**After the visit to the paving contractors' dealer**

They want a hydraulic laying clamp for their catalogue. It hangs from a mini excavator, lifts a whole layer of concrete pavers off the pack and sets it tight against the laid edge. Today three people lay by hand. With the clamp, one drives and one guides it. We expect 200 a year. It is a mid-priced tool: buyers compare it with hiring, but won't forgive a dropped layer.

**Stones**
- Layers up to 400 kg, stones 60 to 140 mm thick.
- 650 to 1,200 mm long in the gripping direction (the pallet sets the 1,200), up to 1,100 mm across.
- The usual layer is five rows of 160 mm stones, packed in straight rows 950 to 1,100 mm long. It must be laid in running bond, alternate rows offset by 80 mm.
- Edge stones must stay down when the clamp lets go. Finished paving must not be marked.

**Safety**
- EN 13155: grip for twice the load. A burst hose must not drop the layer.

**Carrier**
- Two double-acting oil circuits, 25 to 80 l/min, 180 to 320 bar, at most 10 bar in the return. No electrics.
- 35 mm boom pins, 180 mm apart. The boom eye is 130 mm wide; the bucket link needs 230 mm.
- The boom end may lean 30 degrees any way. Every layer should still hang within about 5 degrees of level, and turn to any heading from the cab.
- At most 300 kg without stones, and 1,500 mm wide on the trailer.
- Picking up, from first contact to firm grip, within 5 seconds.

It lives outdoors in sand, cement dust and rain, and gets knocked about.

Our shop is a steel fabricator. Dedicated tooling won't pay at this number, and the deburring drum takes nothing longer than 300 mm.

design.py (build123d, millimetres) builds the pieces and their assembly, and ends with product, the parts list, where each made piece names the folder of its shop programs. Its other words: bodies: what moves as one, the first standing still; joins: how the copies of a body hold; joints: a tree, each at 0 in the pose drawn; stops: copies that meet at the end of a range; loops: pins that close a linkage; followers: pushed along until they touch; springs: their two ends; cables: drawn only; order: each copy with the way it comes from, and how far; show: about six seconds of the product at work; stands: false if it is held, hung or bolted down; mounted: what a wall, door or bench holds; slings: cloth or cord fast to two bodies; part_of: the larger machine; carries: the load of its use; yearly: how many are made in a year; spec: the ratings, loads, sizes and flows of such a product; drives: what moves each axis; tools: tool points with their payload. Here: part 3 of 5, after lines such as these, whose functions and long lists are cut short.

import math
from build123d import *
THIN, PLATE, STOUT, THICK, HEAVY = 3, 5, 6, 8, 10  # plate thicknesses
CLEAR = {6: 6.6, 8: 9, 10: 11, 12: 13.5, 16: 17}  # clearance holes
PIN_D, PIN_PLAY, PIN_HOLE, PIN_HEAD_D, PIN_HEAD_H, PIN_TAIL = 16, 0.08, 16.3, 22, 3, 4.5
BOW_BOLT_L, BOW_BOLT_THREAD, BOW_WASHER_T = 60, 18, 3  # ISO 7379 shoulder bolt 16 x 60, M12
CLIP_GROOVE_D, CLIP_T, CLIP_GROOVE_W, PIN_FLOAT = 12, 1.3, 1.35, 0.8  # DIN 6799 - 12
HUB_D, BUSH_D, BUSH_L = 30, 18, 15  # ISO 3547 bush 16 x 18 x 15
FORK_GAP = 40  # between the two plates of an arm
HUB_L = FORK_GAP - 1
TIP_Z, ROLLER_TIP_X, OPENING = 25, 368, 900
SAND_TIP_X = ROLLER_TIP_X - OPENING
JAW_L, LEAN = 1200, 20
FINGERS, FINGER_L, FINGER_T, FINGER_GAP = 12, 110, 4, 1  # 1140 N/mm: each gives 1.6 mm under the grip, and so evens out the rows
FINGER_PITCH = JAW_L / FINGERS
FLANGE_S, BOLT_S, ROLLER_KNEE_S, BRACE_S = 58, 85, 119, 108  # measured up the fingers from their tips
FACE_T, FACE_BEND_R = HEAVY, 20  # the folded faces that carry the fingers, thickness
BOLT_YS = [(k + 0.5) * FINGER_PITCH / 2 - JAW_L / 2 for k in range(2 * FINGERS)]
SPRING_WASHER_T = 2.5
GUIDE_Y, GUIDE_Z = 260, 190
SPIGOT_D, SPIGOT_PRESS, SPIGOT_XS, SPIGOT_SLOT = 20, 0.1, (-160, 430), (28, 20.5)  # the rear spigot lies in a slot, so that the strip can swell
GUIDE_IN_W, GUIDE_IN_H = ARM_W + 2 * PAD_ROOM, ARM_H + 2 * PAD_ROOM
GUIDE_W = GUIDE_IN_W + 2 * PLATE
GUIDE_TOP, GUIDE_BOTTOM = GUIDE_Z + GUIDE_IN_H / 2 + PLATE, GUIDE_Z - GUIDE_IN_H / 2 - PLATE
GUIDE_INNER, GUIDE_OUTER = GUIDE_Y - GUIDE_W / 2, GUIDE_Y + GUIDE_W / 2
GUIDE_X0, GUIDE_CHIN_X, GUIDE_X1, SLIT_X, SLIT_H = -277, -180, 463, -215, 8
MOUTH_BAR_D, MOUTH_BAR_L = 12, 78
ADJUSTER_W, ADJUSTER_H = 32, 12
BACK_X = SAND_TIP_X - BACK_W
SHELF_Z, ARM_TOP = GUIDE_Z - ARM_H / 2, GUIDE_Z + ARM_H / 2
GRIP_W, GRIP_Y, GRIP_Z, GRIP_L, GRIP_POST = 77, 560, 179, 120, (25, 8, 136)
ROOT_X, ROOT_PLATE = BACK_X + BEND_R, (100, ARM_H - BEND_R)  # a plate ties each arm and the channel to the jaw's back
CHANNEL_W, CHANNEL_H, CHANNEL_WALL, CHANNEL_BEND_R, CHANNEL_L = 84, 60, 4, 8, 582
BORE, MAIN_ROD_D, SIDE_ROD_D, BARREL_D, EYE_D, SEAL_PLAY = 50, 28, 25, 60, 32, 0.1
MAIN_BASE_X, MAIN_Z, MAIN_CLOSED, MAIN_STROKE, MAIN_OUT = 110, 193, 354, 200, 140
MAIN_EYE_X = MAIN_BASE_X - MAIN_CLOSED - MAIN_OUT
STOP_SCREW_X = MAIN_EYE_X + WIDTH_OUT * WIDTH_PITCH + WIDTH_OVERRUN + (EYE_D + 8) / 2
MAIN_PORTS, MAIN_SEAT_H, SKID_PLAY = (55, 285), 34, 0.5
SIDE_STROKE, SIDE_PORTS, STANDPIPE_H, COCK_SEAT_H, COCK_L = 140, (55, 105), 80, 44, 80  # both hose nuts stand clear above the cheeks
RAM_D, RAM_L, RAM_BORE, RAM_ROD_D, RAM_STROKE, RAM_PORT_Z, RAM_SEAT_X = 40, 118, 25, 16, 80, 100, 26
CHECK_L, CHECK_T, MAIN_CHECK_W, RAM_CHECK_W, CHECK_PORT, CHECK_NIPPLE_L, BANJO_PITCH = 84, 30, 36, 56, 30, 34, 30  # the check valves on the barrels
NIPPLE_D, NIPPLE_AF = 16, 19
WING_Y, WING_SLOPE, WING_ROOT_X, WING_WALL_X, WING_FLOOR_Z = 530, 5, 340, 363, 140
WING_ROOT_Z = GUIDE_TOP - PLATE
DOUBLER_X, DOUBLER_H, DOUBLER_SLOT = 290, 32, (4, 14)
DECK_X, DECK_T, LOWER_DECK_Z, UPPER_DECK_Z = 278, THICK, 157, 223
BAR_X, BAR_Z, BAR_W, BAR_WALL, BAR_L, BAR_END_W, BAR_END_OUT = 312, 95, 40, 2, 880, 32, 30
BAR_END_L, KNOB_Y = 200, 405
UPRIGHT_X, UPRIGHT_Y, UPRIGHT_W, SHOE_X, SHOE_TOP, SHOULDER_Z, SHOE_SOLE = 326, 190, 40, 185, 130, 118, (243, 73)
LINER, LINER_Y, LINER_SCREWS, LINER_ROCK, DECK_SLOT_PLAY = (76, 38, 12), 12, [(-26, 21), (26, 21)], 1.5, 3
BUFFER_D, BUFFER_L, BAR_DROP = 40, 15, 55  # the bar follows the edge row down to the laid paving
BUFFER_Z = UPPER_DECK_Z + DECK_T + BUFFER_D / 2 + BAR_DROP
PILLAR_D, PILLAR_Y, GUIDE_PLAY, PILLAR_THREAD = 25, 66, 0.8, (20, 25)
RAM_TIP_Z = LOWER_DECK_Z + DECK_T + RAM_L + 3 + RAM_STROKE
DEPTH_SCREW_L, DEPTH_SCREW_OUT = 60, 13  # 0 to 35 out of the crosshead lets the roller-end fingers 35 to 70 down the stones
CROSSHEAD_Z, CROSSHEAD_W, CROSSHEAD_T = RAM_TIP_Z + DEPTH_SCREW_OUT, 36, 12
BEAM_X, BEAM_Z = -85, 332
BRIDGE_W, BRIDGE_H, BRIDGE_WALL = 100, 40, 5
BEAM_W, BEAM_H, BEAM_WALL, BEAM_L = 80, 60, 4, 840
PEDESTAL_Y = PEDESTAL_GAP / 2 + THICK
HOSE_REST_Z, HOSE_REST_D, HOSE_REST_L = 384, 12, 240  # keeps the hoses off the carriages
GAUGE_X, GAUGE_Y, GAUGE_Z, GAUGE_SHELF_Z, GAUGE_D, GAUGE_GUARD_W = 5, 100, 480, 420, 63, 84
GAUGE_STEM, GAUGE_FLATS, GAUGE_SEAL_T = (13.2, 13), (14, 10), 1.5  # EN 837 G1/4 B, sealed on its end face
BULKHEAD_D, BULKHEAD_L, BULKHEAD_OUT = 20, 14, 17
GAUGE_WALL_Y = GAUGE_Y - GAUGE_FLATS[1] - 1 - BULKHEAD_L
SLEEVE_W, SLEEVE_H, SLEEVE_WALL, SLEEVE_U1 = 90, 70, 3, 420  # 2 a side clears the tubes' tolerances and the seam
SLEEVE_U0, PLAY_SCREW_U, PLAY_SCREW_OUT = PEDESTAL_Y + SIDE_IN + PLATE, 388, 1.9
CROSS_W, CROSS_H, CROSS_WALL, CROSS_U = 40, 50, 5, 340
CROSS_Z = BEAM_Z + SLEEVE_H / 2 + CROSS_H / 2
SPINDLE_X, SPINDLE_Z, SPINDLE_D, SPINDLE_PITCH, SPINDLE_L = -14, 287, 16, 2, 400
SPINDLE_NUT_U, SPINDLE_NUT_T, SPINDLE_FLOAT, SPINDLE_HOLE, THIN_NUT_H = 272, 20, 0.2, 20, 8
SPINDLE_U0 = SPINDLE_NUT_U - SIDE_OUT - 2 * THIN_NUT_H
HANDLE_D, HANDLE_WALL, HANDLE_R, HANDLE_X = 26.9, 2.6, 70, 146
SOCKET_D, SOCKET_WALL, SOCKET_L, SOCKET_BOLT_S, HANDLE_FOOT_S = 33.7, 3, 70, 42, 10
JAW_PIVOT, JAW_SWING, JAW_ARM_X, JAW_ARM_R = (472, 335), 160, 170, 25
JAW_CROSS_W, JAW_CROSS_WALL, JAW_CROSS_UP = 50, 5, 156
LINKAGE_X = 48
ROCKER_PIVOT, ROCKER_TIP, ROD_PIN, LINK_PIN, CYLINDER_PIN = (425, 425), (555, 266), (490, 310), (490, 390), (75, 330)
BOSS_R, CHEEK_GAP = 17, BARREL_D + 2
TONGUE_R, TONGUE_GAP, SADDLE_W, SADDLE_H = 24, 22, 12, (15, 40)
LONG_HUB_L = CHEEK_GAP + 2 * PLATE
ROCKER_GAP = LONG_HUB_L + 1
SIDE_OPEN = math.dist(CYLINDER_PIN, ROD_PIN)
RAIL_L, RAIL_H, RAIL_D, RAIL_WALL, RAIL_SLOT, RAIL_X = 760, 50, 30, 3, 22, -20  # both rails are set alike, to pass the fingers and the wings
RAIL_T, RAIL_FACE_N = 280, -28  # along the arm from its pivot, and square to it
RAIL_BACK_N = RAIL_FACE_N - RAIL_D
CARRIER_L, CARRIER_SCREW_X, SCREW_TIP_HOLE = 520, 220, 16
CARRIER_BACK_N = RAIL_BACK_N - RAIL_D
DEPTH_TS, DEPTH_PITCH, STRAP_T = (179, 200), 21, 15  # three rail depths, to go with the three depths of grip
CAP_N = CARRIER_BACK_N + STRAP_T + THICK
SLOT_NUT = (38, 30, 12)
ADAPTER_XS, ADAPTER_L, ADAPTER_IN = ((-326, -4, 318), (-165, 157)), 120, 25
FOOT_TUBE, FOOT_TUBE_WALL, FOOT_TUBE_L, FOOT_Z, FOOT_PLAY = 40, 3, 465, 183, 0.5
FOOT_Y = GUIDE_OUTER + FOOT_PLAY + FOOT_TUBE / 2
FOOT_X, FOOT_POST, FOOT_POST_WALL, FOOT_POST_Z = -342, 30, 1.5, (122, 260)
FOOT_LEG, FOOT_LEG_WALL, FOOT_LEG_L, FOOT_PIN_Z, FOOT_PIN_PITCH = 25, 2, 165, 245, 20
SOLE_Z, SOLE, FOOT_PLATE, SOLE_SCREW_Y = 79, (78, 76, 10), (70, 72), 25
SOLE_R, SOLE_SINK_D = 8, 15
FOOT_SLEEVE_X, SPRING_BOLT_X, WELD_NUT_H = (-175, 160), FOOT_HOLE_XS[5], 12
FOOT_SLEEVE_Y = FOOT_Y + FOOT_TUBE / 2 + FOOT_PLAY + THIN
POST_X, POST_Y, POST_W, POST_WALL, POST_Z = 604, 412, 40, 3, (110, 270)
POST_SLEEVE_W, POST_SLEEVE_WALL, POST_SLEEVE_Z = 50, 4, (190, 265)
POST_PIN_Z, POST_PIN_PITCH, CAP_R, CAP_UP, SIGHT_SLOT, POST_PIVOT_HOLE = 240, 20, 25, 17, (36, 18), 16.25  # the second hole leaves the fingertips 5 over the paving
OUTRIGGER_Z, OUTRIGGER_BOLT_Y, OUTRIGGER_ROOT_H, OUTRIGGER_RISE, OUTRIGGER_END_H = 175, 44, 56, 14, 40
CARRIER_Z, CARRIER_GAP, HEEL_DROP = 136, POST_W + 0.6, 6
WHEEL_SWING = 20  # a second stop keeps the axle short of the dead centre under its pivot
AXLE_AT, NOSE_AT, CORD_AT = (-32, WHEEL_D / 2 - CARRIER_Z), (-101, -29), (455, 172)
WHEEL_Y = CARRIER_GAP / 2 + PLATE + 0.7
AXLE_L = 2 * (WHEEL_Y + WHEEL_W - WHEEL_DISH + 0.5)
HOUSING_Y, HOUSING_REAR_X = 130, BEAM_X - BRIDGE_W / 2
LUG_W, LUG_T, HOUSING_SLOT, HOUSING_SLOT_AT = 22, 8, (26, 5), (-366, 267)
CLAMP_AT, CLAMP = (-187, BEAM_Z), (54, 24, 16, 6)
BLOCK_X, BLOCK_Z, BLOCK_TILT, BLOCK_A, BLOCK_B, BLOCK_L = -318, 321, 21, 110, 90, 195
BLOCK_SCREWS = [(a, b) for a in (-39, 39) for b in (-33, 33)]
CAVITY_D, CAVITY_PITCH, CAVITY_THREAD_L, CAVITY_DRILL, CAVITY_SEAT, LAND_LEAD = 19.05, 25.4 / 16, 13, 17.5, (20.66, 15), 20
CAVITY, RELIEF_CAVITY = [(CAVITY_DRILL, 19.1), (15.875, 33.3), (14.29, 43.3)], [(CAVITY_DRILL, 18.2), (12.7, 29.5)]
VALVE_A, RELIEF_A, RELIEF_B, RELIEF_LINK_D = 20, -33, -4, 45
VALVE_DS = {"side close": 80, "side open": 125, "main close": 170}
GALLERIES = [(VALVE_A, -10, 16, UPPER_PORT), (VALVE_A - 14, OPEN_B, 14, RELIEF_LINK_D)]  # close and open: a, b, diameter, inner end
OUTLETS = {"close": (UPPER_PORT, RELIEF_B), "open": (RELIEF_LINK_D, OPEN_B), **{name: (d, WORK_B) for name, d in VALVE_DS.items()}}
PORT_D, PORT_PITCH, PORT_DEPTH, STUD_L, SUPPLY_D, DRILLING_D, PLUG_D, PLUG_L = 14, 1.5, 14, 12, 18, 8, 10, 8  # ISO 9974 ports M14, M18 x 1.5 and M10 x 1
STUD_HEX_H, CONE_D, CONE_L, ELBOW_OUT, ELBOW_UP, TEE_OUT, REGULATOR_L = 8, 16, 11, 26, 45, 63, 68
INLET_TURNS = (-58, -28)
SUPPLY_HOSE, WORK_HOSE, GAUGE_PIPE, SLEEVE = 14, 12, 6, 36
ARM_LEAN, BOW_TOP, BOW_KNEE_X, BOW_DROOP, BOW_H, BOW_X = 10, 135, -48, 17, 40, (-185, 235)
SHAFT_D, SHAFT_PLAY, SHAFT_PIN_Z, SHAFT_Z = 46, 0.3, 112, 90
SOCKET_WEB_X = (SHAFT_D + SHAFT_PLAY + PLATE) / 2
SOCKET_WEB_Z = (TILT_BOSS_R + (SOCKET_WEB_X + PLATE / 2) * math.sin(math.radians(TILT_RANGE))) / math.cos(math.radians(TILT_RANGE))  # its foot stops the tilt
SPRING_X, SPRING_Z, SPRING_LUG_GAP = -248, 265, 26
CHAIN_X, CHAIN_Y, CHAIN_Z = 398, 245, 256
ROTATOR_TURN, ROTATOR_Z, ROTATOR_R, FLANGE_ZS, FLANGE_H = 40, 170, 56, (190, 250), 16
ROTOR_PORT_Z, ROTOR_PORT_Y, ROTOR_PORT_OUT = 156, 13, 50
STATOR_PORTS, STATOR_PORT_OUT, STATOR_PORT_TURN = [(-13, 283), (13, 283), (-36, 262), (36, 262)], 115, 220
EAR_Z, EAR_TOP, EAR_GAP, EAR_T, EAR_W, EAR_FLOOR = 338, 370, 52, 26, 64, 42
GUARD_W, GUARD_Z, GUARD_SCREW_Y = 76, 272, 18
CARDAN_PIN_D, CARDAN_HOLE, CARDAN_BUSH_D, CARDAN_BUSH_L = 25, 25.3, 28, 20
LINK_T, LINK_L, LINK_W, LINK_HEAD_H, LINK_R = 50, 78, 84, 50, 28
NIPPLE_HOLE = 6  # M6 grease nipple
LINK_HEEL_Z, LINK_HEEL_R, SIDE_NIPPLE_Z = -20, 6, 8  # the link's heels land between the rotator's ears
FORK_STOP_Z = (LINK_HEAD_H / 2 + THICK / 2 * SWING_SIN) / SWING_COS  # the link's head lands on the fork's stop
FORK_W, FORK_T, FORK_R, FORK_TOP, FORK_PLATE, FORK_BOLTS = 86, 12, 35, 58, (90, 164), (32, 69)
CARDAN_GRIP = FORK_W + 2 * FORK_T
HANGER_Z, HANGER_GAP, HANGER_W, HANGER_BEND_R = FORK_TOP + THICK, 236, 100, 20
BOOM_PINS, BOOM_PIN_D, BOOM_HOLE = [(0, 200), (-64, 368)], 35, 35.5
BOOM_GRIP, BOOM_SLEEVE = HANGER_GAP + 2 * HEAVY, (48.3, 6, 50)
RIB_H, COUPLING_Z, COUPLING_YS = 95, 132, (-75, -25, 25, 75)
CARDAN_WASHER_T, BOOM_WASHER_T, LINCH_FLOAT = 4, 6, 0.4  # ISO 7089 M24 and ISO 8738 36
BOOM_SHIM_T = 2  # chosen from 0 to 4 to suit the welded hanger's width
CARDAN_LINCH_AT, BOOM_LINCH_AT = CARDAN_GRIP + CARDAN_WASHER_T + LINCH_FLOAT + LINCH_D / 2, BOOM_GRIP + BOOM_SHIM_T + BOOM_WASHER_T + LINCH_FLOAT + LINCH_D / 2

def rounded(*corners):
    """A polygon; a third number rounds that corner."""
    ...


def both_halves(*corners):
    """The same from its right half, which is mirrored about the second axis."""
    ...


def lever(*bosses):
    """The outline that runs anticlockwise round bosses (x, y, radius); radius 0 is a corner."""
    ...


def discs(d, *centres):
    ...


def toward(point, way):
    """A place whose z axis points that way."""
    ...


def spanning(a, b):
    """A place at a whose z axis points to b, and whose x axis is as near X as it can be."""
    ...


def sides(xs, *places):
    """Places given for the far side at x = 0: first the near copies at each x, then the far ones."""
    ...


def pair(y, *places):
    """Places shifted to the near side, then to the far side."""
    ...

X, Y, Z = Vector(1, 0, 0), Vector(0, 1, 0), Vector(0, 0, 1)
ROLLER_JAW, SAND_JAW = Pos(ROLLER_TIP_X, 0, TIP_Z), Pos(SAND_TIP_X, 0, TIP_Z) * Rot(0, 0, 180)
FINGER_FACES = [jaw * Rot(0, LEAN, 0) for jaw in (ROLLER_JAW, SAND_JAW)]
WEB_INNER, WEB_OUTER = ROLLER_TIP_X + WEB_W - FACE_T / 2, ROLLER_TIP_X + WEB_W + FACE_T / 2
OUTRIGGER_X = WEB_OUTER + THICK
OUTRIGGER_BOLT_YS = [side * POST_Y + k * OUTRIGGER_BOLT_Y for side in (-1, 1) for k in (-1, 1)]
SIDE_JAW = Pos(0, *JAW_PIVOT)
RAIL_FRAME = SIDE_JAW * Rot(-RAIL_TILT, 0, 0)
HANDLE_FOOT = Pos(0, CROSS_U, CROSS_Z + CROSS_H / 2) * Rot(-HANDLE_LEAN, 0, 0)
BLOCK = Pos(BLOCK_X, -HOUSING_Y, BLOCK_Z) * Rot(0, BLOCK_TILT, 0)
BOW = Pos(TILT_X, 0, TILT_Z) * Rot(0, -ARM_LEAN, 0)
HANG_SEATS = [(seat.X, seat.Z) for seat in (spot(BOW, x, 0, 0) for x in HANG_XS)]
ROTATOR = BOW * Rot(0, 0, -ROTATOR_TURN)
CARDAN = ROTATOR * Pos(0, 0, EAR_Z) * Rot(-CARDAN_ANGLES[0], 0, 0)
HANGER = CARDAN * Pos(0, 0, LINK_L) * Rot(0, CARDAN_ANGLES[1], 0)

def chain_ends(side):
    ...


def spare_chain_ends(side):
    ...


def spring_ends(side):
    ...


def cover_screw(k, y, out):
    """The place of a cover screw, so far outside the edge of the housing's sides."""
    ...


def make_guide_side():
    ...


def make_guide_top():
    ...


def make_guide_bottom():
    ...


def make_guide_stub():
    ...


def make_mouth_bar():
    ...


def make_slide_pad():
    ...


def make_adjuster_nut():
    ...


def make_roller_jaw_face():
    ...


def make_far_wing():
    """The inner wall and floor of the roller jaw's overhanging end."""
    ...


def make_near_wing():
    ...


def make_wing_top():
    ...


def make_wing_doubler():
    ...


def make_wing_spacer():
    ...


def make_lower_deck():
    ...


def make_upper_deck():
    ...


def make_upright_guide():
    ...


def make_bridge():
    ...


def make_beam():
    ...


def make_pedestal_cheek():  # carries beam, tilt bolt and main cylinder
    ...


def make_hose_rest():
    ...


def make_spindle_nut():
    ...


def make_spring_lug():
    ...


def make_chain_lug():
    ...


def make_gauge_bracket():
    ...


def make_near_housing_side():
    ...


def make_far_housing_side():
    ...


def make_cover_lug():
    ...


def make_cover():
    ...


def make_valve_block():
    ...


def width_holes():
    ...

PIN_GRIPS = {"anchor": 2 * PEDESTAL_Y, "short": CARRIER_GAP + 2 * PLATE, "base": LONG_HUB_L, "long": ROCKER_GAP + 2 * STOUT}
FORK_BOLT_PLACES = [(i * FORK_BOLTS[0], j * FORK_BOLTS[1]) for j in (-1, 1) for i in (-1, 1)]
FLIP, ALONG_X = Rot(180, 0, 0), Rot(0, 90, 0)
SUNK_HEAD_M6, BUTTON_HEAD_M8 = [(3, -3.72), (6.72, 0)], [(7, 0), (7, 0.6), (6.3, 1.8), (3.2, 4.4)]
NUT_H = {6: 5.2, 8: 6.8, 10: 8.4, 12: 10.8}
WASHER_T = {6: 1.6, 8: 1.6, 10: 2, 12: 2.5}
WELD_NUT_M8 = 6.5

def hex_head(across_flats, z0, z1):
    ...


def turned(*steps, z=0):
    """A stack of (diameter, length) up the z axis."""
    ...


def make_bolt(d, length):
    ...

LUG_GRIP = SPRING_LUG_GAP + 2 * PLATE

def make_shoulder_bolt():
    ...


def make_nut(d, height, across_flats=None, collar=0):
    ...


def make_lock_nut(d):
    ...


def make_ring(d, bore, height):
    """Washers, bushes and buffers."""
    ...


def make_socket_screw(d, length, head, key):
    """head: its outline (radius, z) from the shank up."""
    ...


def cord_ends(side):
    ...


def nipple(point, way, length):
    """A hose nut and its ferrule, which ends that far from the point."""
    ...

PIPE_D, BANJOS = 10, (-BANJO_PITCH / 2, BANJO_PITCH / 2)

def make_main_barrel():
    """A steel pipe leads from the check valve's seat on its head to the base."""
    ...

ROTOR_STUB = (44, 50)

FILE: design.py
def make_rotator_body():
    low, high = FLANGE_ZS
    ears = EAR_GAP / 2 + EAR_T
    with BuildPart() as body:
        revolve(Plane.XZ * rounded((0, ROTATOR_Z), (ROTATOR_R - 12, ROTATOR_Z, 4), (ROTATOR_R + 2, low), (ROTATOR_R, low), (ROTATOR_R, high), (0, high)))
        with BuildSketch(*[Plane.XY.offset(z) for z in FLANGE_ZS]):
            Circle(ROTATOR_R + 5)
            with PolarLocations(ROTATOR_R + 2, 8, 22.5):
                Circle(10)
        extrude(amount=FLANGE_H)
        with Locations((0, 0, low - 6)):
            with PolarLocations(ROTATOR_R + 2, 8, 22.5):
                Cylinder(6, high - low + 8, align=(Align.CENTER, Align.CENTER, Align.MIN))
        with BuildSketch(Plane.YZ):
            add(both_halves((EAR_W / 2 + 5, high + FLANGE_H), (EAR_W / 2, EAR_Z), (EAR_W / 2, EAR_TOP, 6)))
            add(discs(CARDAN_PIN_D + 0.1, (0, EAR_Z)), mode=Mode.SUBTRACT)
        extrude(amount=ears, both=True)
        extrude(Plane.XZ * both_halves((EAR_GAP / 2, EAR_Z - EAR_FLOOR, 0.9), (EAR_GAP / 2, EAR_TOP + 1)), EAR_W, both=True, mode=Mode.SUBTRACT)
        # a chamfer and a recess take the guard's two bends
        extrude(Plane.XZ * rounded((ears - THIN, EAR_TOP + 0.1), (ears + 0.1, EAR_TOP + 0.1), (ears + 0.1, EAR_TOP - THIN)), EAR_W, both=True, mode=Mode.SUBTRACT)
        extrude(Plane.XZ * rounded((ears - 20, high + FLANGE_H), (ears + 1, high + FLANGE_H), (ears + 1, GUARD_Z + 6), (ears - 20, GUARD_Z + 6)), EAR_W, both=True,
                mode=Mode.SUBTRACT)
        with Locations(Rot(0, 0, STATOR_PORT_TURN)):
            add([nipple((30, y, z), X, STATOR_PORT_OUT - 30) for y, z in STATOR_PORTS])
        add(turned(ROTOR_STUB, z=ROTATOR_Z), mode=Mode.SUBTRACT)
        add(turned((ROTOR_STUB[0] + 30, 15), z=ROTATOR_Z + ROTOR_STUB[1]), mode=Mode.SUBTRACT)
        with Locations(*[(EAR_GAP / 2 + 11, side * GUARD_SCREW_Y, EAR_TOP) for side in (-1, 1)]):
            Hole(8 / 2, 14)
    return body.part


def make_rotator_shaft():
    d, length = ROTOR_STUB
    with BuildPart() as shaft:
        add(turned((SHAFT_D, BOW_TOP + PLATE - SHAFT_Z), (56, ROTATOR_Z - BOW_TOP - PLATE - 1), (d - SEAL_PLAY, length + 1.05), (d + 30 - SEAL_PLAY, 14.9),
                z=SHAFT_Z))
        with Locations(*[(0, side * (FORK_GAP - SHAFT_PLAY + SHAFT_D) / 2, SHAFT_Z) for side in (-1, 1)]):  # flats drive the bow
            Box(SHAFT_D, SHAFT_D, BOW_TOP + PLATE - SHAFT_Z, align=(Align.CENTER, Align.CENTER, Align.MIN), mode=Mode.SUBTRACT)
        add([nipple((-15, side * ROTOR_PORT_Y, ROTOR_PORT_Z), -X, ROTOR_PORT_OUT) for side in (-1, 1)])
        extrude(Plane.XZ * discs(PIN_D + 0.1, (0, SHAFT_PIN_Z)), SHAFT_D, both=True, mode=Mode.SUBTRACT)
    return shaft.part


def make_port_stud():
    with BuildPart() as stud:
        add([turned((PORT_D, STUD_L), z=-STUD_L), hex_head(NIPPLE_AF, 0, STUD_HEX_H), turned((CONE_D, CONE_L), z=STUD_HEX_H)])
        add(turned((DRILLING_D - 1, STUD_L + STUD_HEX_H + CONE_L), z=-STUD_L), mode=Mode.SUBTRACT)
    return stud.part


def make_fitting(cone, *branches):
    """A swivel-nut elbow or tee on a stud's cone; its hose ends point to +x, so far up the z axis."""
    with BuildPart() as fitting:
        add([hex_head(cone + 3, 1, 15), turned((cone + 1, branches[-1] - 7), z=15), *[nipple((0, 0, z), X, ELBOW_UP) for z in branches]])
        add(turned((cone, CONE_L), (DRILLING_D - 1, branches[-1] + 3 - CONE_L)), mode=Mode.SUBTRACT)
        add([toward((0, 0, z), X) * turned((DRILLING_D - 2, ELBOW_UP)) for z in branches], mode=Mode.SUBTRACT)
    return fitting.part


def make_pipe_tee():
    with BuildPart() as tee:
        add([make_fitting(CONE_D, ELBOW_OUT), nipple((0, 0, ELBOW_OUT + 8), Z, TEE_OUT - ELBOW_OUT - 8)])
        add(turned((DRILLING_D - 1, TEE_OUT)), mode=Mode.SUBTRACT)
    return tee.part


def make_flow_regulator():
    with BuildPart() as regulator:
        add([turned((SUPPLY_D, STUD_L), z=-STUD_L), hex_head(24, 0, REGULATOR_L), turned((SUPPLY_D, CONE_L), z=REGULATOR_L)])
        add(turned((DRILLING_D, STUD_L + REGULATOR_L + CONE_L), z=-STUD_L), mode=Mode.SUBTRACT)
    return regulator.part


def make_cartridge(lands, *stem):
    """Its cage has a sealing band on each of the cavity's lands."""
    with BuildPart() as valve:
        add([turned((CAVITY_D, STUD_L - 2), z=2 - STUD_L), hex_head(22, 0, 9), turned(*stem, z=9)])
        for (_, step), (d, depth) in zip(lands, lands[1:]):
            add([turned((d - 3, step + 7), z=-step - 7), turned((d - 0.05, 4), z=-step - 7)])
    return valve.part


def make_hose_clamp():
    length, height, width, foot = CLAMP
    with BuildPart() as clamp:
        with BuildSketch():
            add(rounded((10 - length, 0), (10, 0), (10, foot), (-16, foot, 2), (-16, height, 6), (10 - length, height, 6)))
            add(discs(WORK_HOSE, (CLAMPED_HOSE.X, CLAMPED_HOSE.Y)), mode=Mode.SUBTRACT)
        extrude(amount=width / 2, both=True)
        extrude(Plane.XZ * discs(CLEAR[8]), -height, mode=Mode.SUBTRACT)
    return clamp.part


RELIEF_STEM, SEQUENCE_STEM = 14, [(19, 26), (10, 10)]


def make_relief_cap():
    with BuildPart() as cap:
        add(turned((28, RELIEF_STEM + 8)))
        fillet(cap.edges().sort_by(Axis.Z)[-1], 1.5)
        add([turned((14, RELIEF_STEM)), turned((21, 4), z=RELIEF_STEM + 4)], mode=Mode.SUBTRACT)
    return cap.part


def make_plug():
    return make_socket_screw(PLUG_D, PLUG_L, [(7, 0), (7, 3)], 5)


def make_gauge():
    square, neck = GAUGE_FLATS
    with BuildPart() as gauge:
        Box(square, square, neck, align=(Align.CENTER, Align.CENTER, Align.MAX))
        add([turned(GAUGE_STEM, z=-GAUGE_STEM[1] - neck), turned((GAUGE_D, 24), (GAUGE_D + 5, 5))])
        add(turned((GAUGE_D - 6, 3), z=26), mode=Mode.SUBTRACT)
        extrude(Plane.XY.offset(26) * lever((0, 0, 3), (-16, 16, 0.6)), 1)
    return gauge.part


GAUGE_SEAL_Z = GAUGE_Y - GAUGE_WALL_Y - GAUGE_FLATS[1] - GAUGE_STEM[1] - GAUGE_SEAL_T


def make_gauge_union():
    """A bulkhead elbow; its own nut holds it in the bracket, and the gauge's stem presses a washer on the floor of its bore."""
    with BuildPart() as union:
        add([turned((BULKHEAD_D, BULKHEAD_L)), hex_head(24, -8, 0), turned((NIPPLE_D + 1, BULKHEAD_OUT), z=-8 - BULKHEAD_OUT)])
        add(nipple((0, 0, -BULKHEAD_OUT), X, ELBOW_UP))
        add(turned((GAUGE_STEM[0], BULKHEAD_L), z=GAUGE_SEAL_Z), mode=Mode.SUBTRACT)
    return union.part


COUPLING_STUD = 20


def make_coupling():
    with BuildPart() as coupling:
        add([turned((NIPPLE_D, 16), (18, COUPLING_STUD), z=-COUPLING_STUD - 16), hex_head(24, 0, 10), turned((22, 12), (27, 24), z=10)])
        add(turned((15, 18), z=28), mode=Mode.SUBTRACT)
    return coupling.part


def make_grease_nipple():
    with BuildPart() as part:
        add([turned((NIPPLE_HOLE, 6), z=-6), hex_head(9, 0, 4), turned((4, 4), (6.5, 4), z=4)])
    return part.part


# ---------------------------------------------------------------- where each copy stands
def pin_at(centre, head_way, grip, clip_way):
    """A pin centred there; its clip is pushed on from clip_way."""
    return Location(Plane(origin=Vector(centre) + head_way * grip / 2, x_dir=-clip_way, z_dir=head_way))


def linkage_pins(point, head_way, grip):
    return [pin_at((LINKAGE_X, side * point[0], point[1]), head_way, grip, Y * side) for side in (-1, 1)]


def uz(point):
    return Vector(0, *point)


def stacked(places, *heights):
    return [place * Pos(0, 0, h) for place in places for h in heights]


ARM_XS = (-JAW_ARM_X, JAW_ARM_X)
SIDE_AXIS = Plane(origin=uz(CYLINDER_PIN), x_dir=-X, z_dir=uz(ROD_PIN) - uz(CYLINDER_PIN)).location
MAIN_AXIS = Plane(origin=(MAIN_BASE_X, 0, MAIN_Z), x_dir=-Y, z_dir=-X).location
RAM = Pos(BAR_X, 0, LOWER_DECK_Z + DECK_T)
MAIN_CHECK = Plane((MAIN_BASE_X - MAIN_PORTS[1], 0, MAIN_Z + MAIN_SEAT_H), Y, Z).location
RAM_CHECK = RAM * Plane((-RAM_SEAT_X, 0, RAM_PORT_Z), Y, -X).location
STOP_SCREWS = [toward((STOP_SCREW_X, side * CHANNEL_W / 2, MAIN_Z), Y * side) for side in (-1, 1)]
UPRIGHT_GUIDES = sides([UPRIGHT_X], Pos(0, UPRIGHT_Y, UPPER_DECK_Z + DECK_T), Pos(0, UPRIGHT_Y, LOWER_DECK_Z) * Rot(0, 180, 0))
RAIL = RAIL_FRAME * Pos(0, RAIL_FACE_N, RAIL_T) * Rot(-90, 0, 0)  # z points out of the rail's slot
FINGER_BOLTS = [face * toward((0, y, BOLT_S), X) for face in FINGER_FACES for y in BOLT_YS]
OUTRIGGER_BOLTS = [toward((OUTRIGGER_X, y, OUTRIGGER_Z), X) for y in OUTRIGGER_BOLT_YS]
BUFFER_BOLTS = [toward((UPRIGHT_X, side * (UPRIGHT_Y + HEAVY / 2), BUFFER_Z), Y * side) for side in (-1, 1)]
LUG_BOLTS = pair(GUIDE_Y, toward((SPRING_X - SPRING_LUG_GAP / 2 - PLATE, 0, SPRING_Z), -X))
HANDLE_BOLTS = sides((-HANDLE_X, HANDLE_X), HANDLE_FOOT * toward((0, -SOCKET_D / 2, SOCKET_BOLT_S), -Y))
DEPTH_BOLTS = sides(ARM_XS, *[RAIL_FRAME * toward((0, CAP_N, t), Y) for t in DEPTH_TS])
RAIL_SCREWS = sides((-CARRIER_SCREW_X, CARRIER_SCREW_X), RAIL * Pos(0, 0, RAIL_WALL - RAIL_D))
ADAPTERS = [sides([x], RAIL)[side] for side, xs in enumerate(ADAPTER_XS) for x in xs]
SPINDLES = sides([SPINDLE_X], toward((0, 0, SPINDLE_Z), Y))
SOLES = pair(FOOT_Y, Pos(FOOT_X, 0, SOLE_Z)) + pair(UPRIGHT_Y, Pos(SHOE_SOLE[0], 0, SHOE_SOLE[1]))  # under the feet, then under the push bar's shoes
SOLE_SCREWS, SUNK = [sole * place for sole in SOLES for place in pair(SOLE_SCREW_Y, Pos())], (SOLE_SINK_D - 13.44) / 2
SPRING_BOLTS = [Plane((SPRING_BOLT_X, side * FOOT_SLEEVE_Y, FOOT_Z), -Z, Y * side).location for side in (-1, 1)]
AXLE = (POST_X + AXLE_AT[0], CARRIER_Z + AXLE_AT[1])
WHEELS = pair(POST_Y, *[toward((AXLE[0], 0, AXLE[1]), Y * side) for side in (-1, 1)])
BLOCK_BOLTS = [BLOCK * toward((a, -PLATE, b), -Y) for a, b in BLOCK_SCREWS]
RELIEF = BLOCK * toward((RELIEF_A, 0, RELIEF_B), -Y)
VALVE = {name: BLOCK * Pos(VALVE_A, d, BLOCK_B / 2) for name, d in VALVE_DS.items()}
STUD = {name: BLOCK * Plane((BLOCK_A / 2, d, b), Z, X).location for name, (d, b) in OUTLETS.items()}
OUTLET = {name: place * Pos(0, 0, STUD_HEX_H) * Rot(0, 0, -90 * (name == "main close")) for name, place in STUD.items()}
HOSE_CLAMP = Pos(CLAMP_AT[0], -HOUSING_Y, CLAMP_AT[1]) * Rot(0, BLOCK_TILT, 0)
CLAMPED_HOSE = (HOSE_CLAMP.inverse() * OUTLET["close"] * Pos(0, 0, ELBOW_OUT)).position
CLAMP_SCREW = HOSE_CLAMP * toward((0, -PLATE, 0), -Y)
REGULATORS = [BLOCK * Plane((a, BLOCK_L, b), Z, Y).location for a, b, *_ in GALLERIES]
INLETS = [place * Pos(0, 0, REGULATOR_L) * Rot(0, 0, turn) for place, turn in zip(REGULATORS, INLET_TURNS)]
GAUGE = Plane((GAUGE_X, GAUGE_Y, GAUGE_Z), -X, Y).location
BULKHEAD = GAUGE * Pos(0, 0, GAUGE_WALL_Y - GAUGE_Y)
BOW_BOLTS = [BOW * toward((0, -(BOW_BOLT_L + BOW_WASHER_T) / 2, z), -Y) for z in (0, SHAFT_PIN_Z)]
FORK_BOLT_SEATS = [HANGER * Pos(x, y, FORK_TOP) * FLIP for x, y in FORK_BOLT_PLACES]
COUPLINGS = [HANGER * toward((-HANGER_W / 2, y, COUPLING_Z), X) for y in COUPLING_YS]
SHORT_HUBS = [*sides(ARM_XS, SIDE_JAW * ALONG_X), *sides([LINKAGE_X], Pos(uz(LINK_PIN)) * ALONG_X), *[toward((x, 0, z), Y) for x, z in HANG_SEATS]]
LONG_HUBS = [place for at in (ROCKER_PIVOT, ROCKER_TIP) for place in sides([LINKAGE_X], Pos(uz(at)) * ALONG_X)]
FORK_GRIP = PIN_GRIPS["short"] + PIN_FLOAT
CLIP_PINS = {
    "short": [*[pin_at((x, side * JAW_PIVOT[0], JAW_PIVOT[1]), X * (x / JAW_ARM_X), FORK_GRIP, -Z) for side in (-1, 1) for x in ARM_XS],
              *linkage_pins(LINK_PIN, -X, FORK_GRIP),
              *pair(POST_Y, pin_at((POST_X, 0, CARRIER_Z), -Y, PIN_GRIPS["short"], X))],
    "long": [place for at in (ROCKER_PIVOT, ROCKER_TIP, ROD_PIN) for place in linkage_pins(at, -X, PIN_GRIPS["long"])],
    "base": linkage_pins(CYLINDER_PIN, X, PIN_GRIPS["base"]),
    "anchor": [pin_at((MAIN_BASE_X, 0, MAIN_Z), -Y, PIN_GRIPS["anchor"], -Z)]}
CARDAN_PINS = [HANGER * pin_at((0, 0, 0), Y, CARDAN_GRIP, -X), ROTATOR * pin_at((EAR_GAP / 2 + EAR_T + THIN - CARDAN_GRIP / 2, 0, EAR_Z), X, CARDAN_GRIP, -Y)]
BOOM_PIN_SEATS = [HANGER * pin_at((x, 0, z), Y, BOOM_GRIP, -X) for x, z in BOOM_PINS]
FOOT_PINS, POST_PINS = pair(FOOT_Y, Pos(FOOT_X, 0, FOOT_PIN_Z) * Rot(0, 0, -90)), pair(POST_Y, Pos(POST_X, 0, POST_PIN_Z))
CARDAN_LINCHES, BOOM_LINCHES = stacked(CARDAN_PINS, -CARDAN_LINCH_AT), stacked(BOOM_PIN_SEATS, -BOOM_LINCH_AT)
PADS = [(side * GUIDE_Y, way, GUIDE_IN_H) for way in (Z, -Z) for side in (-1, 1)] + [(GUIDE_Y, way, GUIDE_IN_W) for way in (-Y, Y)]
ADJUSTERS = pair(GUIDE_Y, Pos(SPIGOT_XS[1], 0, GUIDE_TOP)) + pair(PLAY_SCREW_U,
        Pos(BEAM_X, 0, BEAM_Z + BEAM_H / 2 - BEAM_WALL) * FLIP)  # they press the top strips down on the arms' ends, and lift the sleeves, until the play is gone
FORK_PLATES = [Pos(side * (FORK_GAP + PLATE) / 2, 0, 0) for side in (-1, 1)]

PLACES = {
    "Guide bottom": pair(GUIDE_Y, Pos(0, 0, GUIDE_BOTTOM)),
    "Guide side": pair(GUIDE_Y, *pair((GUIDE_W - PLATE) / 2, Pos(0, 0, GUIDE_Z))),
    "Guide top": pair(GUIDE_Y, Pos(0, 0, GUIDE_TOP - PLATE)),
    "Guide stub": pair(GUIDE_Y, Pos(GUIDE_X1, 0, GUIDE_Z)),

    "Mouth bar": pair(GUIDE_Y, toward((GUIDE_X0 + 4, 0, GUIDE_TOP + MOUTH_BAR_D / 2), Y), toward((GUIDE_CHIN_X - MOUTH_BAR_D / 2, 0, GUIDE_BOTTOM + 0.5), Y)),
    "Slide pad": [Plane(Vector(0, y, GUIDE_Z) + way * gap / 2, X, way).location for y, way, gap in PADS],
    "Adjuster nut": ADJUSTERS,
    "Adjuster screw": stacked(ADJUSTERS[:2], 30) + stacked(ADJUSTERS[2:], 30 - BEAM_WALL - PLAY_SCREW_OUT),
    "Adjuster lock nut": stacked(ADJUSTERS, ADJUSTER_H),
    "Roller jaw face": [ROLLER_JAW],
    "Near wing": [Pos(WING_WALL_X, -GUIDE_OUTER, 0)],
    "Far wing": [Pos(WING_WALL_X, GUIDE_OUTER, 0)],
    "Wing top": [Pos(WING_ROOT_X, side * GUIDE_OUTER, WING_ROOT_Z) * Rot(-side * WING_SLOPE, 0, 0) * Pos(0, 0, PLATE / 2) * Rot(90 - side * 90, 0, 0)
    for side in (-1, 1)],
    "Wing spacer": [toward((WING_WALL_X + PLATE, y, OUTRIGGER_Z), X) for y in OUTRIGGER_BOLT_YS],
    "Wing doubler": pair(GUIDE_OUTER + THIN / 2, Pos(DOUBLER_X, 0, WING_ROOT_Z - 1)),
    "Lower deck": [Pos(BAR_X, 0, LOWER_DECK_Z)],
    "Upper deck": [Pos(BAR_X, 0, UPPER_DECK_Z)],
    "Upright guide": UPRIGHT_GUIDES,
    "Guide screw": [place * Pos(x, y, LINER[2] - SUNK) for place in UPRIGHT_GUIDES for x, y in LINER_SCREWS],
    "Bridge": [Pos(BEAM_X, 0, GUIDE_TOP + BRIDGE_H / 2)],
    "Beam": [Pos(BEAM_X, 0, BEAM_Z)],
    "Pedestal cheek": pair(PEDESTAL_Y - THICK / 2, Pos()),
    "Hose rest": [toward((BEAM_X, 0, HOSE_REST_Z), Y)],
    "Gauge bracket": [Pos(GAUGE_X, 0, GAUGE_Z)],
    "Spindle nut": pair(SPINDLE_NUT_U + SPINDLE_NUT_T / 2, Pos(SPINDLE_X, 0, SPINDLE_Z)),
    "Spring lug": pair(GUIDE_Y, *[Pos(SPRING_X + side * (SPRING_LUG_GAP + PLATE) / 2, 0, SPRING_Z) for side in (-1, 1)]),
    "Lug bolt": LUG_BOLTS,
    "Lug nut": [place * Pos(0, 0, -LUG_GRIP) * FLIP for place in LUG_BOLTS],
    "Chain lug": pair(CHAIN_Y, Pos(CHAIN_X, 0, CHAIN_Z)),
    "Near housing side": [Pos(0, -HOUSING_Y - PLATE / 2, 0)],
    "Far housing side": [Pos(0, HOUSING_Y + PLATE / 2, 0)],
    "Cover lug": [cover_screw(k, side * (HOUSING_Y - LUG_W / 2), 0) for side in (-1, 1) for k in (0, 1)],
    "Cover": [Pos()],
    "Cover screw": [cover_screw(k, side * (HOUSING_Y - LUG_W / 2), THIN) for side in (-1, 1) for k in (0, 1)],
    "Valve block": [BLOCK],
    "Block washer": BLOCK_BOLTS,
    "Block screw": stacked(BLOCK_BOLTS, WASHER_T[8]),
    "Relief valve": [RELIEF],
    "Relief cap": stacked([RELIEF], 9),
    "Side closing valve": [VALVE["side close"]],
    "Main jaw valve": [VALVE["main close"]],
    "Side raising valve": [VALVE["side open"]],
    "Plug": [BLOCK * Pos(RELIEF_A, RELIEF_LINK_D, BLOCK_B / 2)],
    "Port stud": list(STUD.values()),
    "Elbow": [OUTLET[name] for name in ("close", "main close")],
    "Tee": [OUTLET[name] for name in ("side close", "side open")],
    "Pipe tee": [OUTLET["open"]],
    "Flow regulator": REGULATORS,
    "Supply elbow": INLETS,
    "Hose clamp": [HOSE_CLAMP],
    "Clamp washer": [CLAMP_SCREW],
    "Clamp screw": stacked([CLAMP_SCREW], WASHER_T[8]),
    "Clamp nut": [CLAMP_SCREW * Pos(0, 0, -PLATE - CLAMP[3]) * FLIP],
    "Gauge": [GAUGE],
    "Gauge union": [BULKHEAD],
    "Gauge nut": stacked([BULKHEAD], THIN),
    "Gauge seal": stacked([BULKHEAD], GAUGE_SEAL_Z),
    "Main barrel": [MAIN_AXIS],
    "Main rod": [MAIN_AXIS * Pos(0, 0, MAIN_CLOSED + MAIN_OUT)],
    "Main check valve": [MAIN_CHECK],
    "Accumulator": [MAIN_CHECK * toward((CHECK_L / 2, 0, CHECK_T / 2), X)],
    "Ram check valve": [RAM_CHECK],
    "Banjo bolt": [valve * Pos(x, 0, CHECK_T) for valve in (MAIN_CHECK, RAM_CHECK) for x in BANJOS],
    "Width pin": [toward((MAIN_EYE_X, -CHANNEL_W / 2, MAIN_Z), -Y)],
    "Sand jaw face": [SAND_JAW],
    "Sand jaw back": [SAND_JAW],
    "Slide arm": pair(GUIDE_Y, Pos(ROOT_X, 0, GUIDE_Z)),
    "Root plate": [Pos(BACK_X, y, SHELF_Z) for y in (-GUIDE_Y, GUIDE_Y, 0)],
    "Arm gusset": pair(GUIDE_Y, SAND_JAW * Pos(0, 0, SHELF_Z - TIP_Z)),
    "Width channel": [Pos(ROOT_X, 0, MAIN_Z)],
    "Channel stop": [Pos(ROOT_X + width_holes()[0] - EYE_D / 2, 0, MAIN_Z)],
    "Stop nut": STOP_SCREWS,
    "Stop screw": stacked(STOP_SCREWS, WELD_NUT_M8),
    "Grip post": pair(GRIP_Y, Pos(SAND_TIP_X - GRIP_W, 0, SHELF_Z)),
    "Grip": pair(GRIP_Y, Pos(SAND_TIP_X - GRIP_W, 0, GRIP_Z)),
    "Finger": [face * Pos(0, (k + 0.5) * FINGER_PITCH - JAW_L / 2, 0) for face in FINGER_FACES for k in range(FINGERS)],
    "Finger bolt": [place * FLIP for place in FINGER_BOLTS],
    "Finger washer": stacked(FINGER_BOLTS, FINGER_T + FACE_T),
    "Finger nut": stacked(FINGER_BOLTS, FINGER_T + FACE_T + SPRING_WASHER_T),
    "Push bar": [Pos(BAR_X, 0, BAR_Z)],
    "Bar end": pair(BAR_L / 2 + BAR_END_OUT - BAR_END_L / 2, Pos(BAR_X, 0, BAR_Z - (BAR_W - BAR_END_W) / 2 + BAR_WALL)),
    "Knob nut": pair(KNOB_Y, Pos(BAR_X, 0, BAR_Z + BAR_W / 2)),
    "Knob": pair(KNOB_Y, Pos(BAR_X, 0, BAR_Z - BAR_W / 2 + BAR_WALL + BAR_END_W)),
    "Push upright": pair(UPRIGHT_Y, Pos(BAR_X, 0, BAR_Z)),
    "Pillar": pair(PILLAR_Y, Pos(BAR_X, 0, BAR_Z + BAR_W / 2)),
    "Push spring": pair(PILLAR_Y, Pos(BAR_X, 0, BAR_Z + BAR_W / 2)),
    "Crosshead": [Pos(BAR_X, 0, CROSSHEAD_Z)],
    "Crosshead screw": pair(PILLAR_Y, Pos(BAR_X, 0, CROSSHEAD_Z + CROSSHEAD_T)),
    "Depth screw": [Pos(BAR_X, 0, RAM_TIP_Z + DEPTH_SCREW_L)],
    "Depth screw nut": [Pos(BAR_X, 0, CROSSHEAD_Z + CROSSHEAD_T)],
    "Ram barrel": [RAM],
    "Ram rod": [Pos(BAR_X, 0, RAM_TIP_Z)],
    "Ram screw": [RAM * Pos(0, 0, -DECK_T) * FLIP],
    "Buffer": stacked(BUFFER_BOLTS, -HEAVY - BUFFER_L),
    "Buffer bolt": BUFFER_BOLTS,
    "Buffer nut": [place * Pos(0, 0, -HEAVY - BUFFER_L) * FLIP for place in BUFFER_BOLTS],
    "Short hub": SHORT_HUBS,
    "Long hub": LONG_HUBS,
    "Bush": stacked(SHORT_HUBS, -HUB_L / 2, HUB_L / 2 - BUSH_L) + stacked(LONG_HUBS, -LONG_HUB_L / 2, LONG_HUB_L / 2 - BUSH_L),
    "Short pin": CLIP_PINS["short"],
    "Long pin": CLIP_PINS["long"],
    "Base pin": CLIP_PINS["base"],
    "Anchor pin": CLIP_PINS["anchor"],
    "Clip": [place for kind, pins in CLIP_PINS.items() for place in stacked(pins, -PIN_GRIPS[kind] - PIN_FLOAT - (CLIP_GROOVE_W + CLIP_T) / 2)],
    "Carriage sleeve": sides([BEAM_X], Pos(0, SLEEVE_U0, BEAM_Z)),
    "Sleeve collar": sides([BEAM_X], Pos(0, SLEEVE_U0, BEAM_Z)),
    "Sleeve cradle": sides([BEAM_X + side * (SLEEVE_W + PLATE) / 2 for side in (-1, 1)], Pos(0, CROSS_U, CROSS_Z)),
    "Carriage tube": sides([0], Pos(0, CROSS_U, CROSS_Z)),
    "Pivot bracket": sides(ARM_XS, SIDE_JAW),
    "Cylinder cheek": sides([LINKAGE_X + side * (CHEEK_GAP + PLATE) / 2 for side in (-1, 1)], Pos(uz(CYLINDER_PIN))),
    "Spindle bracket": pair(SLEEVE_U1 - THICK / 2, Pos(SPINDLE_X, 0, SPINDLE_Z)),
    "Spindle": stacked(SPINDLES, SPINDLE_U0 + SPINDLE_L),
    "Spindle lock nut": stacked(SPINDLES, *[u + k * THIN_NUT_H for u in (SPINDLE_U0, SLEEVE_U1 - THICK - SPINDLE_FLOAT - 2 * THIN_NUT_H, SLEEVE_U1 + SPINDLE_FLOAT)
    for k in (0, 1)]),
    "Handle socket": sides((-HANDLE_X, HANDLE_X), HANDLE_FOOT),
    "Handle": sides([0], HANDLE_FOOT),
    "Handle bolt": HANDLE_BOLTS,
    "Handle nut": [place * Pos(0, 0, -SOCKET_D) * FLIP for place in HANDLE_BOLTS],
    "Side barrel": sides([LINKAGE_X], SIDE_AXIS),
    "Side rod": sides([LINKAGE_X], SIDE_AXIS * Pos(0, 0, SIDE_OPEN)),
    "Side cock": sides([LINKAGE_X], SIDE_AXIS * Plane((0, COCK_SEAT_H, SIDE_PORTS[1]), X, Y).location),
    "Rocker": sides([LINKAGE_X + side * (ROCKER_GAP + STOUT) / 2 for side in (-1, 1)], Pos(uz(ROCKER_PIVOT))),
    "Link": sides([LINKAGE_X + plate.position.X for plate in FORK_PLATES], Pos(uz(ROCKER_TIP))),
    "Jaw tube": sides([0], SIDE_JAW * Pos(0, 0, JAW_CROSS_UP)),
    "Jaw arm": sides([x + plate.position.X for x in ARM_XS for plate in FORK_PLATES], SIDE_JAW),
    "Arm web": sides(ARM_XS, SIDE_JAW * Pos(0, JAW_ARM_R - PLATE / 2, 32)),
    "Arm cap": sides(ARM_XS, RAIL_FRAME * Pos(0, CAP_N - THICK, 0)),
    "Jaw tongue": sides([LINKAGE_X + side * (TONGUE_GAP + THICK) / 2 for side in (-1, 1)], Pos(uz(LINK_PIN))),
    "Tongue web": sides([LINKAGE_X], Pos(uz(LINK_PIN)) * Pos(0, TONGUE_R - PLATE, TONGUE_R - PLATE)),
    "Depth strap": sides(ARM_XS, RAIL_FRAME * Pos(0, CARRIER_BACK_N, 0)),
    "Depth bolt": DEPTH_BOLTS,
    "Depth nut": [place * Pos(0, 0, -THICK - STRAP_T) * FLIP for place in DEPTH_BOLTS],
    "Rail carrier": sides([0], RAIL_FRAME * Pos(0, RAIL_BACK_N - RAIL_D / 2, RAIL_T)),
    "Carrier nut": stacked(RAIL_SCREWS, -2 * RAIL_WALL - SLOT_NUT[2]),
    "Rail": [place * Rot(0, turn, 0) for place, turn in zip(sides([0], RAIL_FRAME * Pos(0, RAIL_FACE_N, RAIL_T)), (180, 0))],
    "Rail screw": RAIL_SCREWS,
    "Adapter nut": stacked(ADAPTERS, -RAIL_WALL - SLOT_NUT[2]),
    "Adapter washer": ADAPTERS,
    "Adapter lock nut": stacked(ADAPTERS, THIN),
    "Adapter": stacked(ADAPTERS, ADAPTER_L - ADAPTER_IN),
    "Foot sleeve": [Pos(0, side * GUIDE_OUTER, FOOT_Z) * Rot(90 - side * 90, 0, 0) for side in (-1, 1)],
    "Spring bolt nut": SPRING_BOLTS,
    "Spring bolt": stacked(SPRING_BOLTS, WELD_NUT_H),
    "Foot tube": pair(FOOT_Y, Pos(FOOT_X + FOOT_POST / 2, 0, FOOT_Z)),
    "Foot post": pair(FOOT_Y, Pos(FOOT_X, 0, FOOT_POST_Z[0]) * Rot(0, 0, 90)),
    "Foot leg": pair(FOOT_Y, Pos(FOOT_X, 0, SOLE_Z + SOLE[2] + PLATE) * Rot(0, 0, 90)),
    "Foot plate": stacked(SOLES, SOLE[2]),
    "Sole": [place * FLIP for place in SOLES],
    "Sole screw": [place * FLIP for place in stacked(SOLE_SCREWS, SUNK)],
    "Sole nut": stacked(SOLE_SCREWS, SOLE[2] + PLATE),
    "Foot pin": FOOT_PINS,
    "Foot bail": FOOT_PINS,
    "Outrigger plate": pair(POST_Y, Pos(WEB_OUTER, 0, OUTRIGGER_Z)),
    "Outrigger side": pair(POST_Y, *pair((POST_SLEEVE_W + PLATE) / 2, Pos(OUTRIGGER_X, 0, OUTRIGGER_Z))),
    "Outrigger floor": pair(POST_Y, Pos(OUTRIGGER_X, 0, OUTRIGGER_Z - OUTRIGGER_ROOT_H / 2) * Rot(0, -OUTRIGGER_RISE, 0) * Pos(56, 0, 3)),
    "Outrigger bolt": OUTRIGGER_BOLTS,
    "Outrigger nut": [place * Pos(0, 0, WING_WALL_X - OUTRIGGER_X) * FLIP for place in OUTRIGGER_BOLTS],
    "Post sleeve": pair(POST_Y, Pos(POST_X, 0, POST_SLEEVE_Z[0])),
    "Roller post": pair(POST_Y, Pos(POST_X, 0, POST_Z[0])),
    "Post cap": pair(POST_Y, Pos(POST_X, (THIN - POST_W) / 2 + 1, POST_Z[1])),
    "Post pin": POST_PINS,
    "Post bail": POST_PINS,
    "Wheel cheek": pair(POST_Y, *pair((CARRIER_GAP + PLATE) / 2, Pos(POST_X, 0, CARRIER_Z))),
    "Wheel stop": pair(POST_Y, *[Pos(POST_X, 0, CARRIER_Z) * turn * Pos(POST_W / 2, 0, -HEEL_DROP) for turn in (Pos(), Rot(0, WHEEL_SWING, 180))]),
    "Cord rod": [toward(end, Y) for side in (-1, 1) for end in cord_ends(side)],
    "Cord": [spanning(*cord_ends(side)) for side in (-1, 1)],
    "Axle": WHEELS[::2],
    "Wheel": stacked(WHEELS, WHEEL_Y),
    "Wheel washer": stacked(WHEELS, AXLE_L / 2),
    "Wheel screw": stacked(WHEELS, AXLE_L / 2 + THIN),
    "Bow side": [BOW * place for place in pair((FORK_GAP + THICK) / 2, Pos())],
    "Bow top": [BOW],
    "Socket web": [BOW * Pos(side * SOCKET_WEB_X, 0, SOCKET_WEB_Z) for side in (-1, 1)],
    "Bow bolt": BOW_BOLTS,
    "Bow washer": stacked(BOW_BOLTS, -BOW_WASHER_T),
    "Bow nut washer": stacked(BOW_BOLTS, -BOW_BOLT_L - WASHER_T[12]),
    "Bow nut": [place * FLIP for place in stacked(BOW_BOLTS, -BOW_BOLT_L - WASHER_T[12])],
    "Spring plate": [BOW * Pos(BOW_X[0] - STOUT / 2, 0, 0)],
    "Chain plate": [BOW * Pos(BOW_X[1] + STOUT / 2, 0, 0)],
    "Drawbar spring": [spanning(*spring_ends(side)) for side in (-1, 1)],
    "Chain": [spanning(*chain_ends(side)) for side in (-1, 1)],
    "Spare chain": [spanning(*spare_chain_ends(side)) for side in (-1, 1)],
    "Rotator shaft": [BOW],
    "Rotator body": [ROTATOR],
    "Rotator guard": [ROTATOR],
    "Guard screw": [ROTATOR * Pos(EAR_GAP / 2 + 11, side * GUARD_SCREW_Y, EAR_TOP + THIN) for side in (-1, 1)],
    "Cardan link": [CARDAN],
    "Cardan bush": stacked([CARDAN * toward((0, 0, LINK_L), Y)], -LINK_W / 2, LINK_W / 2 - CARDAN_BUSH_L)
    + stacked([CARDAN * ALONG_X], -LINK_T / 2, LINK_T / 2 - CARDAN_BUSH_L),
    "Grease nipple": [CARDAN * toward((LINK_T / 2, 0, LINK_L), X), CARDAN * toward((0, -LINK_R, SIDE_NIPPLE_Z), -Y)],
    "Cardan pin": CARDAN_PINS,
    "Cardan washer": stacked(CARDAN_PINS, -CARDAN_GRIP - CARDAN_WASHER_T),
    "Fork plate": [HANGER * Pos(0, 0, FORK_TOP)],
    "Fork cheek": [HANGER * place for place in pair((FORK_W + FORK_T) / 2, Pos())],
    "Fork stop": [HANGER * Pos(0, 0, FORK_STOP_Z)],
    "Fork bolt": FORK_BOLT_SEATS,
    "Fork nut": [place * Pos(0, 0, -THICK - HEAVY) * FLIP for place in FORK_BOLT_SEATS],
    "Near hanger": [HANGER],
    "Far hanger": [HANGER],
    "Hanger rib": [HANGER * Pos(-HANGER_W / 2, 0, 0)],
    "Boom pin": BOOM_PIN_SEATS,
    "Boom shim": stacked(BOOM_PIN_SEATS, -BOOM_GRIP - BOOM_SHIM_T),
    "Boom washer": stacked(BOOM_PIN_SEATS, -BOOM_GRIP - BOOM_SHIM_T - BOOM_WASHER_T),
    "Boom sleeve": stacked(BOOM_PIN_SEATS[:1], -HEAVY - BOOM_SLEEVE[2], HEAVY - BOOM_GRIP),
    "Cardan linch pin": CARDAN_LINCHES,
    "Cardan linch ring": CARDAN_LINCHES,
    "Boom linch pin": BOOM_LINCHES,
    "Boom linch ring": BOOM_LINCHES,
    "Coupling": COUPLINGS,
    "Coupling nut": [place * Pos(0, 0, -STOUT) * FLIP for place in COUPLINGS],
}


def placed(name, piece):
    return [place * piece for place in PLACES[name]]


if __name__ == "__main__":
    assembly = Compound(children=[
        *placed("Guide bottom", make_guide_bottom()),  # Guide bottom
        *placed("Guide side", make_guide_side()),  # Guide side
        *placed("Guide top", make_guide_top()),  # Guide top
        *placed("Guide stub", make_guide_stub()),  # Guide stub
        *placed("Mouth bar", make_mouth_bar()),  # Mouth bar
        *placed("Slide pad", make_slide_pad()),  # Slide pad
        *placed("Adjuster nut", make_adjuster_nut()),  # Adjuster nut
        *placed("Adjuster screw", make_bolt(12, 30)),  # Adjuster screw
        *placed("Adjuster lock nut", make_nut(12, NUT_H[12])),  # Adjuster lock nut
        *placed("Roller jaw face", make_roller_jaw_face()),  # Roller jaw face
        *placed("Near wing", make_near_wing()),  # Near wing
        *placed("Far wing", make_far_wing()),  # Far wing
        *placed("Wing top", make_wing_top()),  # Wing top
        *placed("Wing spacer", make_wing_spacer()),  # Wing spacer
        *placed("Wing doubler", make_wing_doubler()),  # Wing doubler
        *placed("Lower deck", make_lower_deck()),  # Lower deck
        *placed("Upper deck", make_upper_deck()),  # Upper deck
        *placed("Upright guide", make_upright_guide()),  # Upright guide
        *placed("Guide screw", make_socket_screw(6, 20, SUNK_HEAD_M6, 4)),  # Guide screw
        *placed("Bridge", make_bridge()),  # Bridge
        *placed("Beam", make_beam()),  # Beam
        *placed("Pedestal cheek", make_pedestal_cheek()),  # Pedestal cheek
        *placed("Hose rest", make_hose_rest()),  # Hose rest
        *placed("Gauge bracket", make_gauge_bracket()),  # Gauge bracket
        *placed("Spindle nut", make_spindle_nut()),  # Spindle nut
        *placed("Spring lug", make_spring_lug()),  # Spring lug
        *placed("Lug bolt", make_shoulder_bolt()),  # Lug bolt
        *placed("Lug nut", make_lock_nut(8)),  # Lug nut
        *placed("Chain lug", make_chain_lug()),  # Chain lug
        *placed("Near housing side", make_near_housing_side()),  # Near housing side
        *placed("Far housing side", make_far_housing_side()),  # Far housing side
        *placed("Cover lug", make_cover_lug()),  # Cover lug
        *placed("Cover", make_cover()),  # Cover
        *placed("Cover screw", make_bolt(6, 12)),  # Cover screw
        *placed("Valve block", make_valve_block()),  # Valve block
        *placed("Block washer", make_ring(16, 8.4, WASHER_T[8])),  # Block washer
        *placed("Block screw", make_bolt(8, 20)),  # Block screw
        *placed("Relief valve", make_cartridge(RELIEF_CAVITY, (14, RELIEF_STEM))),  # Relief valve
        *placed("Relief cap", make_relief_cap()),  # Relief cap
        *placed("Side closing valve", make_cartridge(CAVITY, *SEQUENCE_STEM)),  # Side closing valve
        *placed("Main jaw valve", make_cartridge(CAVITY, *SEQUENCE_STEM)),  # Main jaw valve
        *placed("Side raising valve", make_cartridge(CAVITY, *SEQUENCE_STEM)),  # Side raising valve
        *placed("Plug", make_plug()),  # Plug
        *placed("Port stud", make_port_stud()),  # Port stud
        *placed("Elbow", make_fitting(CONE_D, ELBOW_OUT)),  # Elbow
        *placed("Tee", make_fitting(CONE_D, ELBOW_OUT, TEE_OUT)),  # Tee
        *placed("Pipe tee", make_pipe_tee()),  # Pipe tee
        *placed("Flow regulator", make_flow_regulator()),  # Flow regulator
        *placed("Supply elbow", make_fitting(SUPPLY_D, ELBOW_OUT)),  # Supply elbow
        *placed("Hose clamp", make_hose_clamp()),  # Hose clamp
        *placed("Clamp washer", make_ring(16, 8.4, WASHER_T[8])),  # Clamp washer
        *placed("Clamp screw", make_socket_screw(8, 25, BUTTON_HEAD_M8, 5)),  # Clamp screw
        *placed("Clamp nut", make_lock_nut(8)),  # Clamp nut
        *placed("Gauge", make_gauge()),  # Gauge
        *placed("Gauge union", make_gauge_union()),  # Gauge union
        *placed("Gauge nut", make_nut(BULKHEAD_D, 8, 27)),  # Gauge nut
        *placed("Gauge seal", make_ring(9.5, 5.2, GAUGE_SEAL_T)),  # Gauge seal
        *placed("Main barrel", make_main_barrel()),  # Main barrel
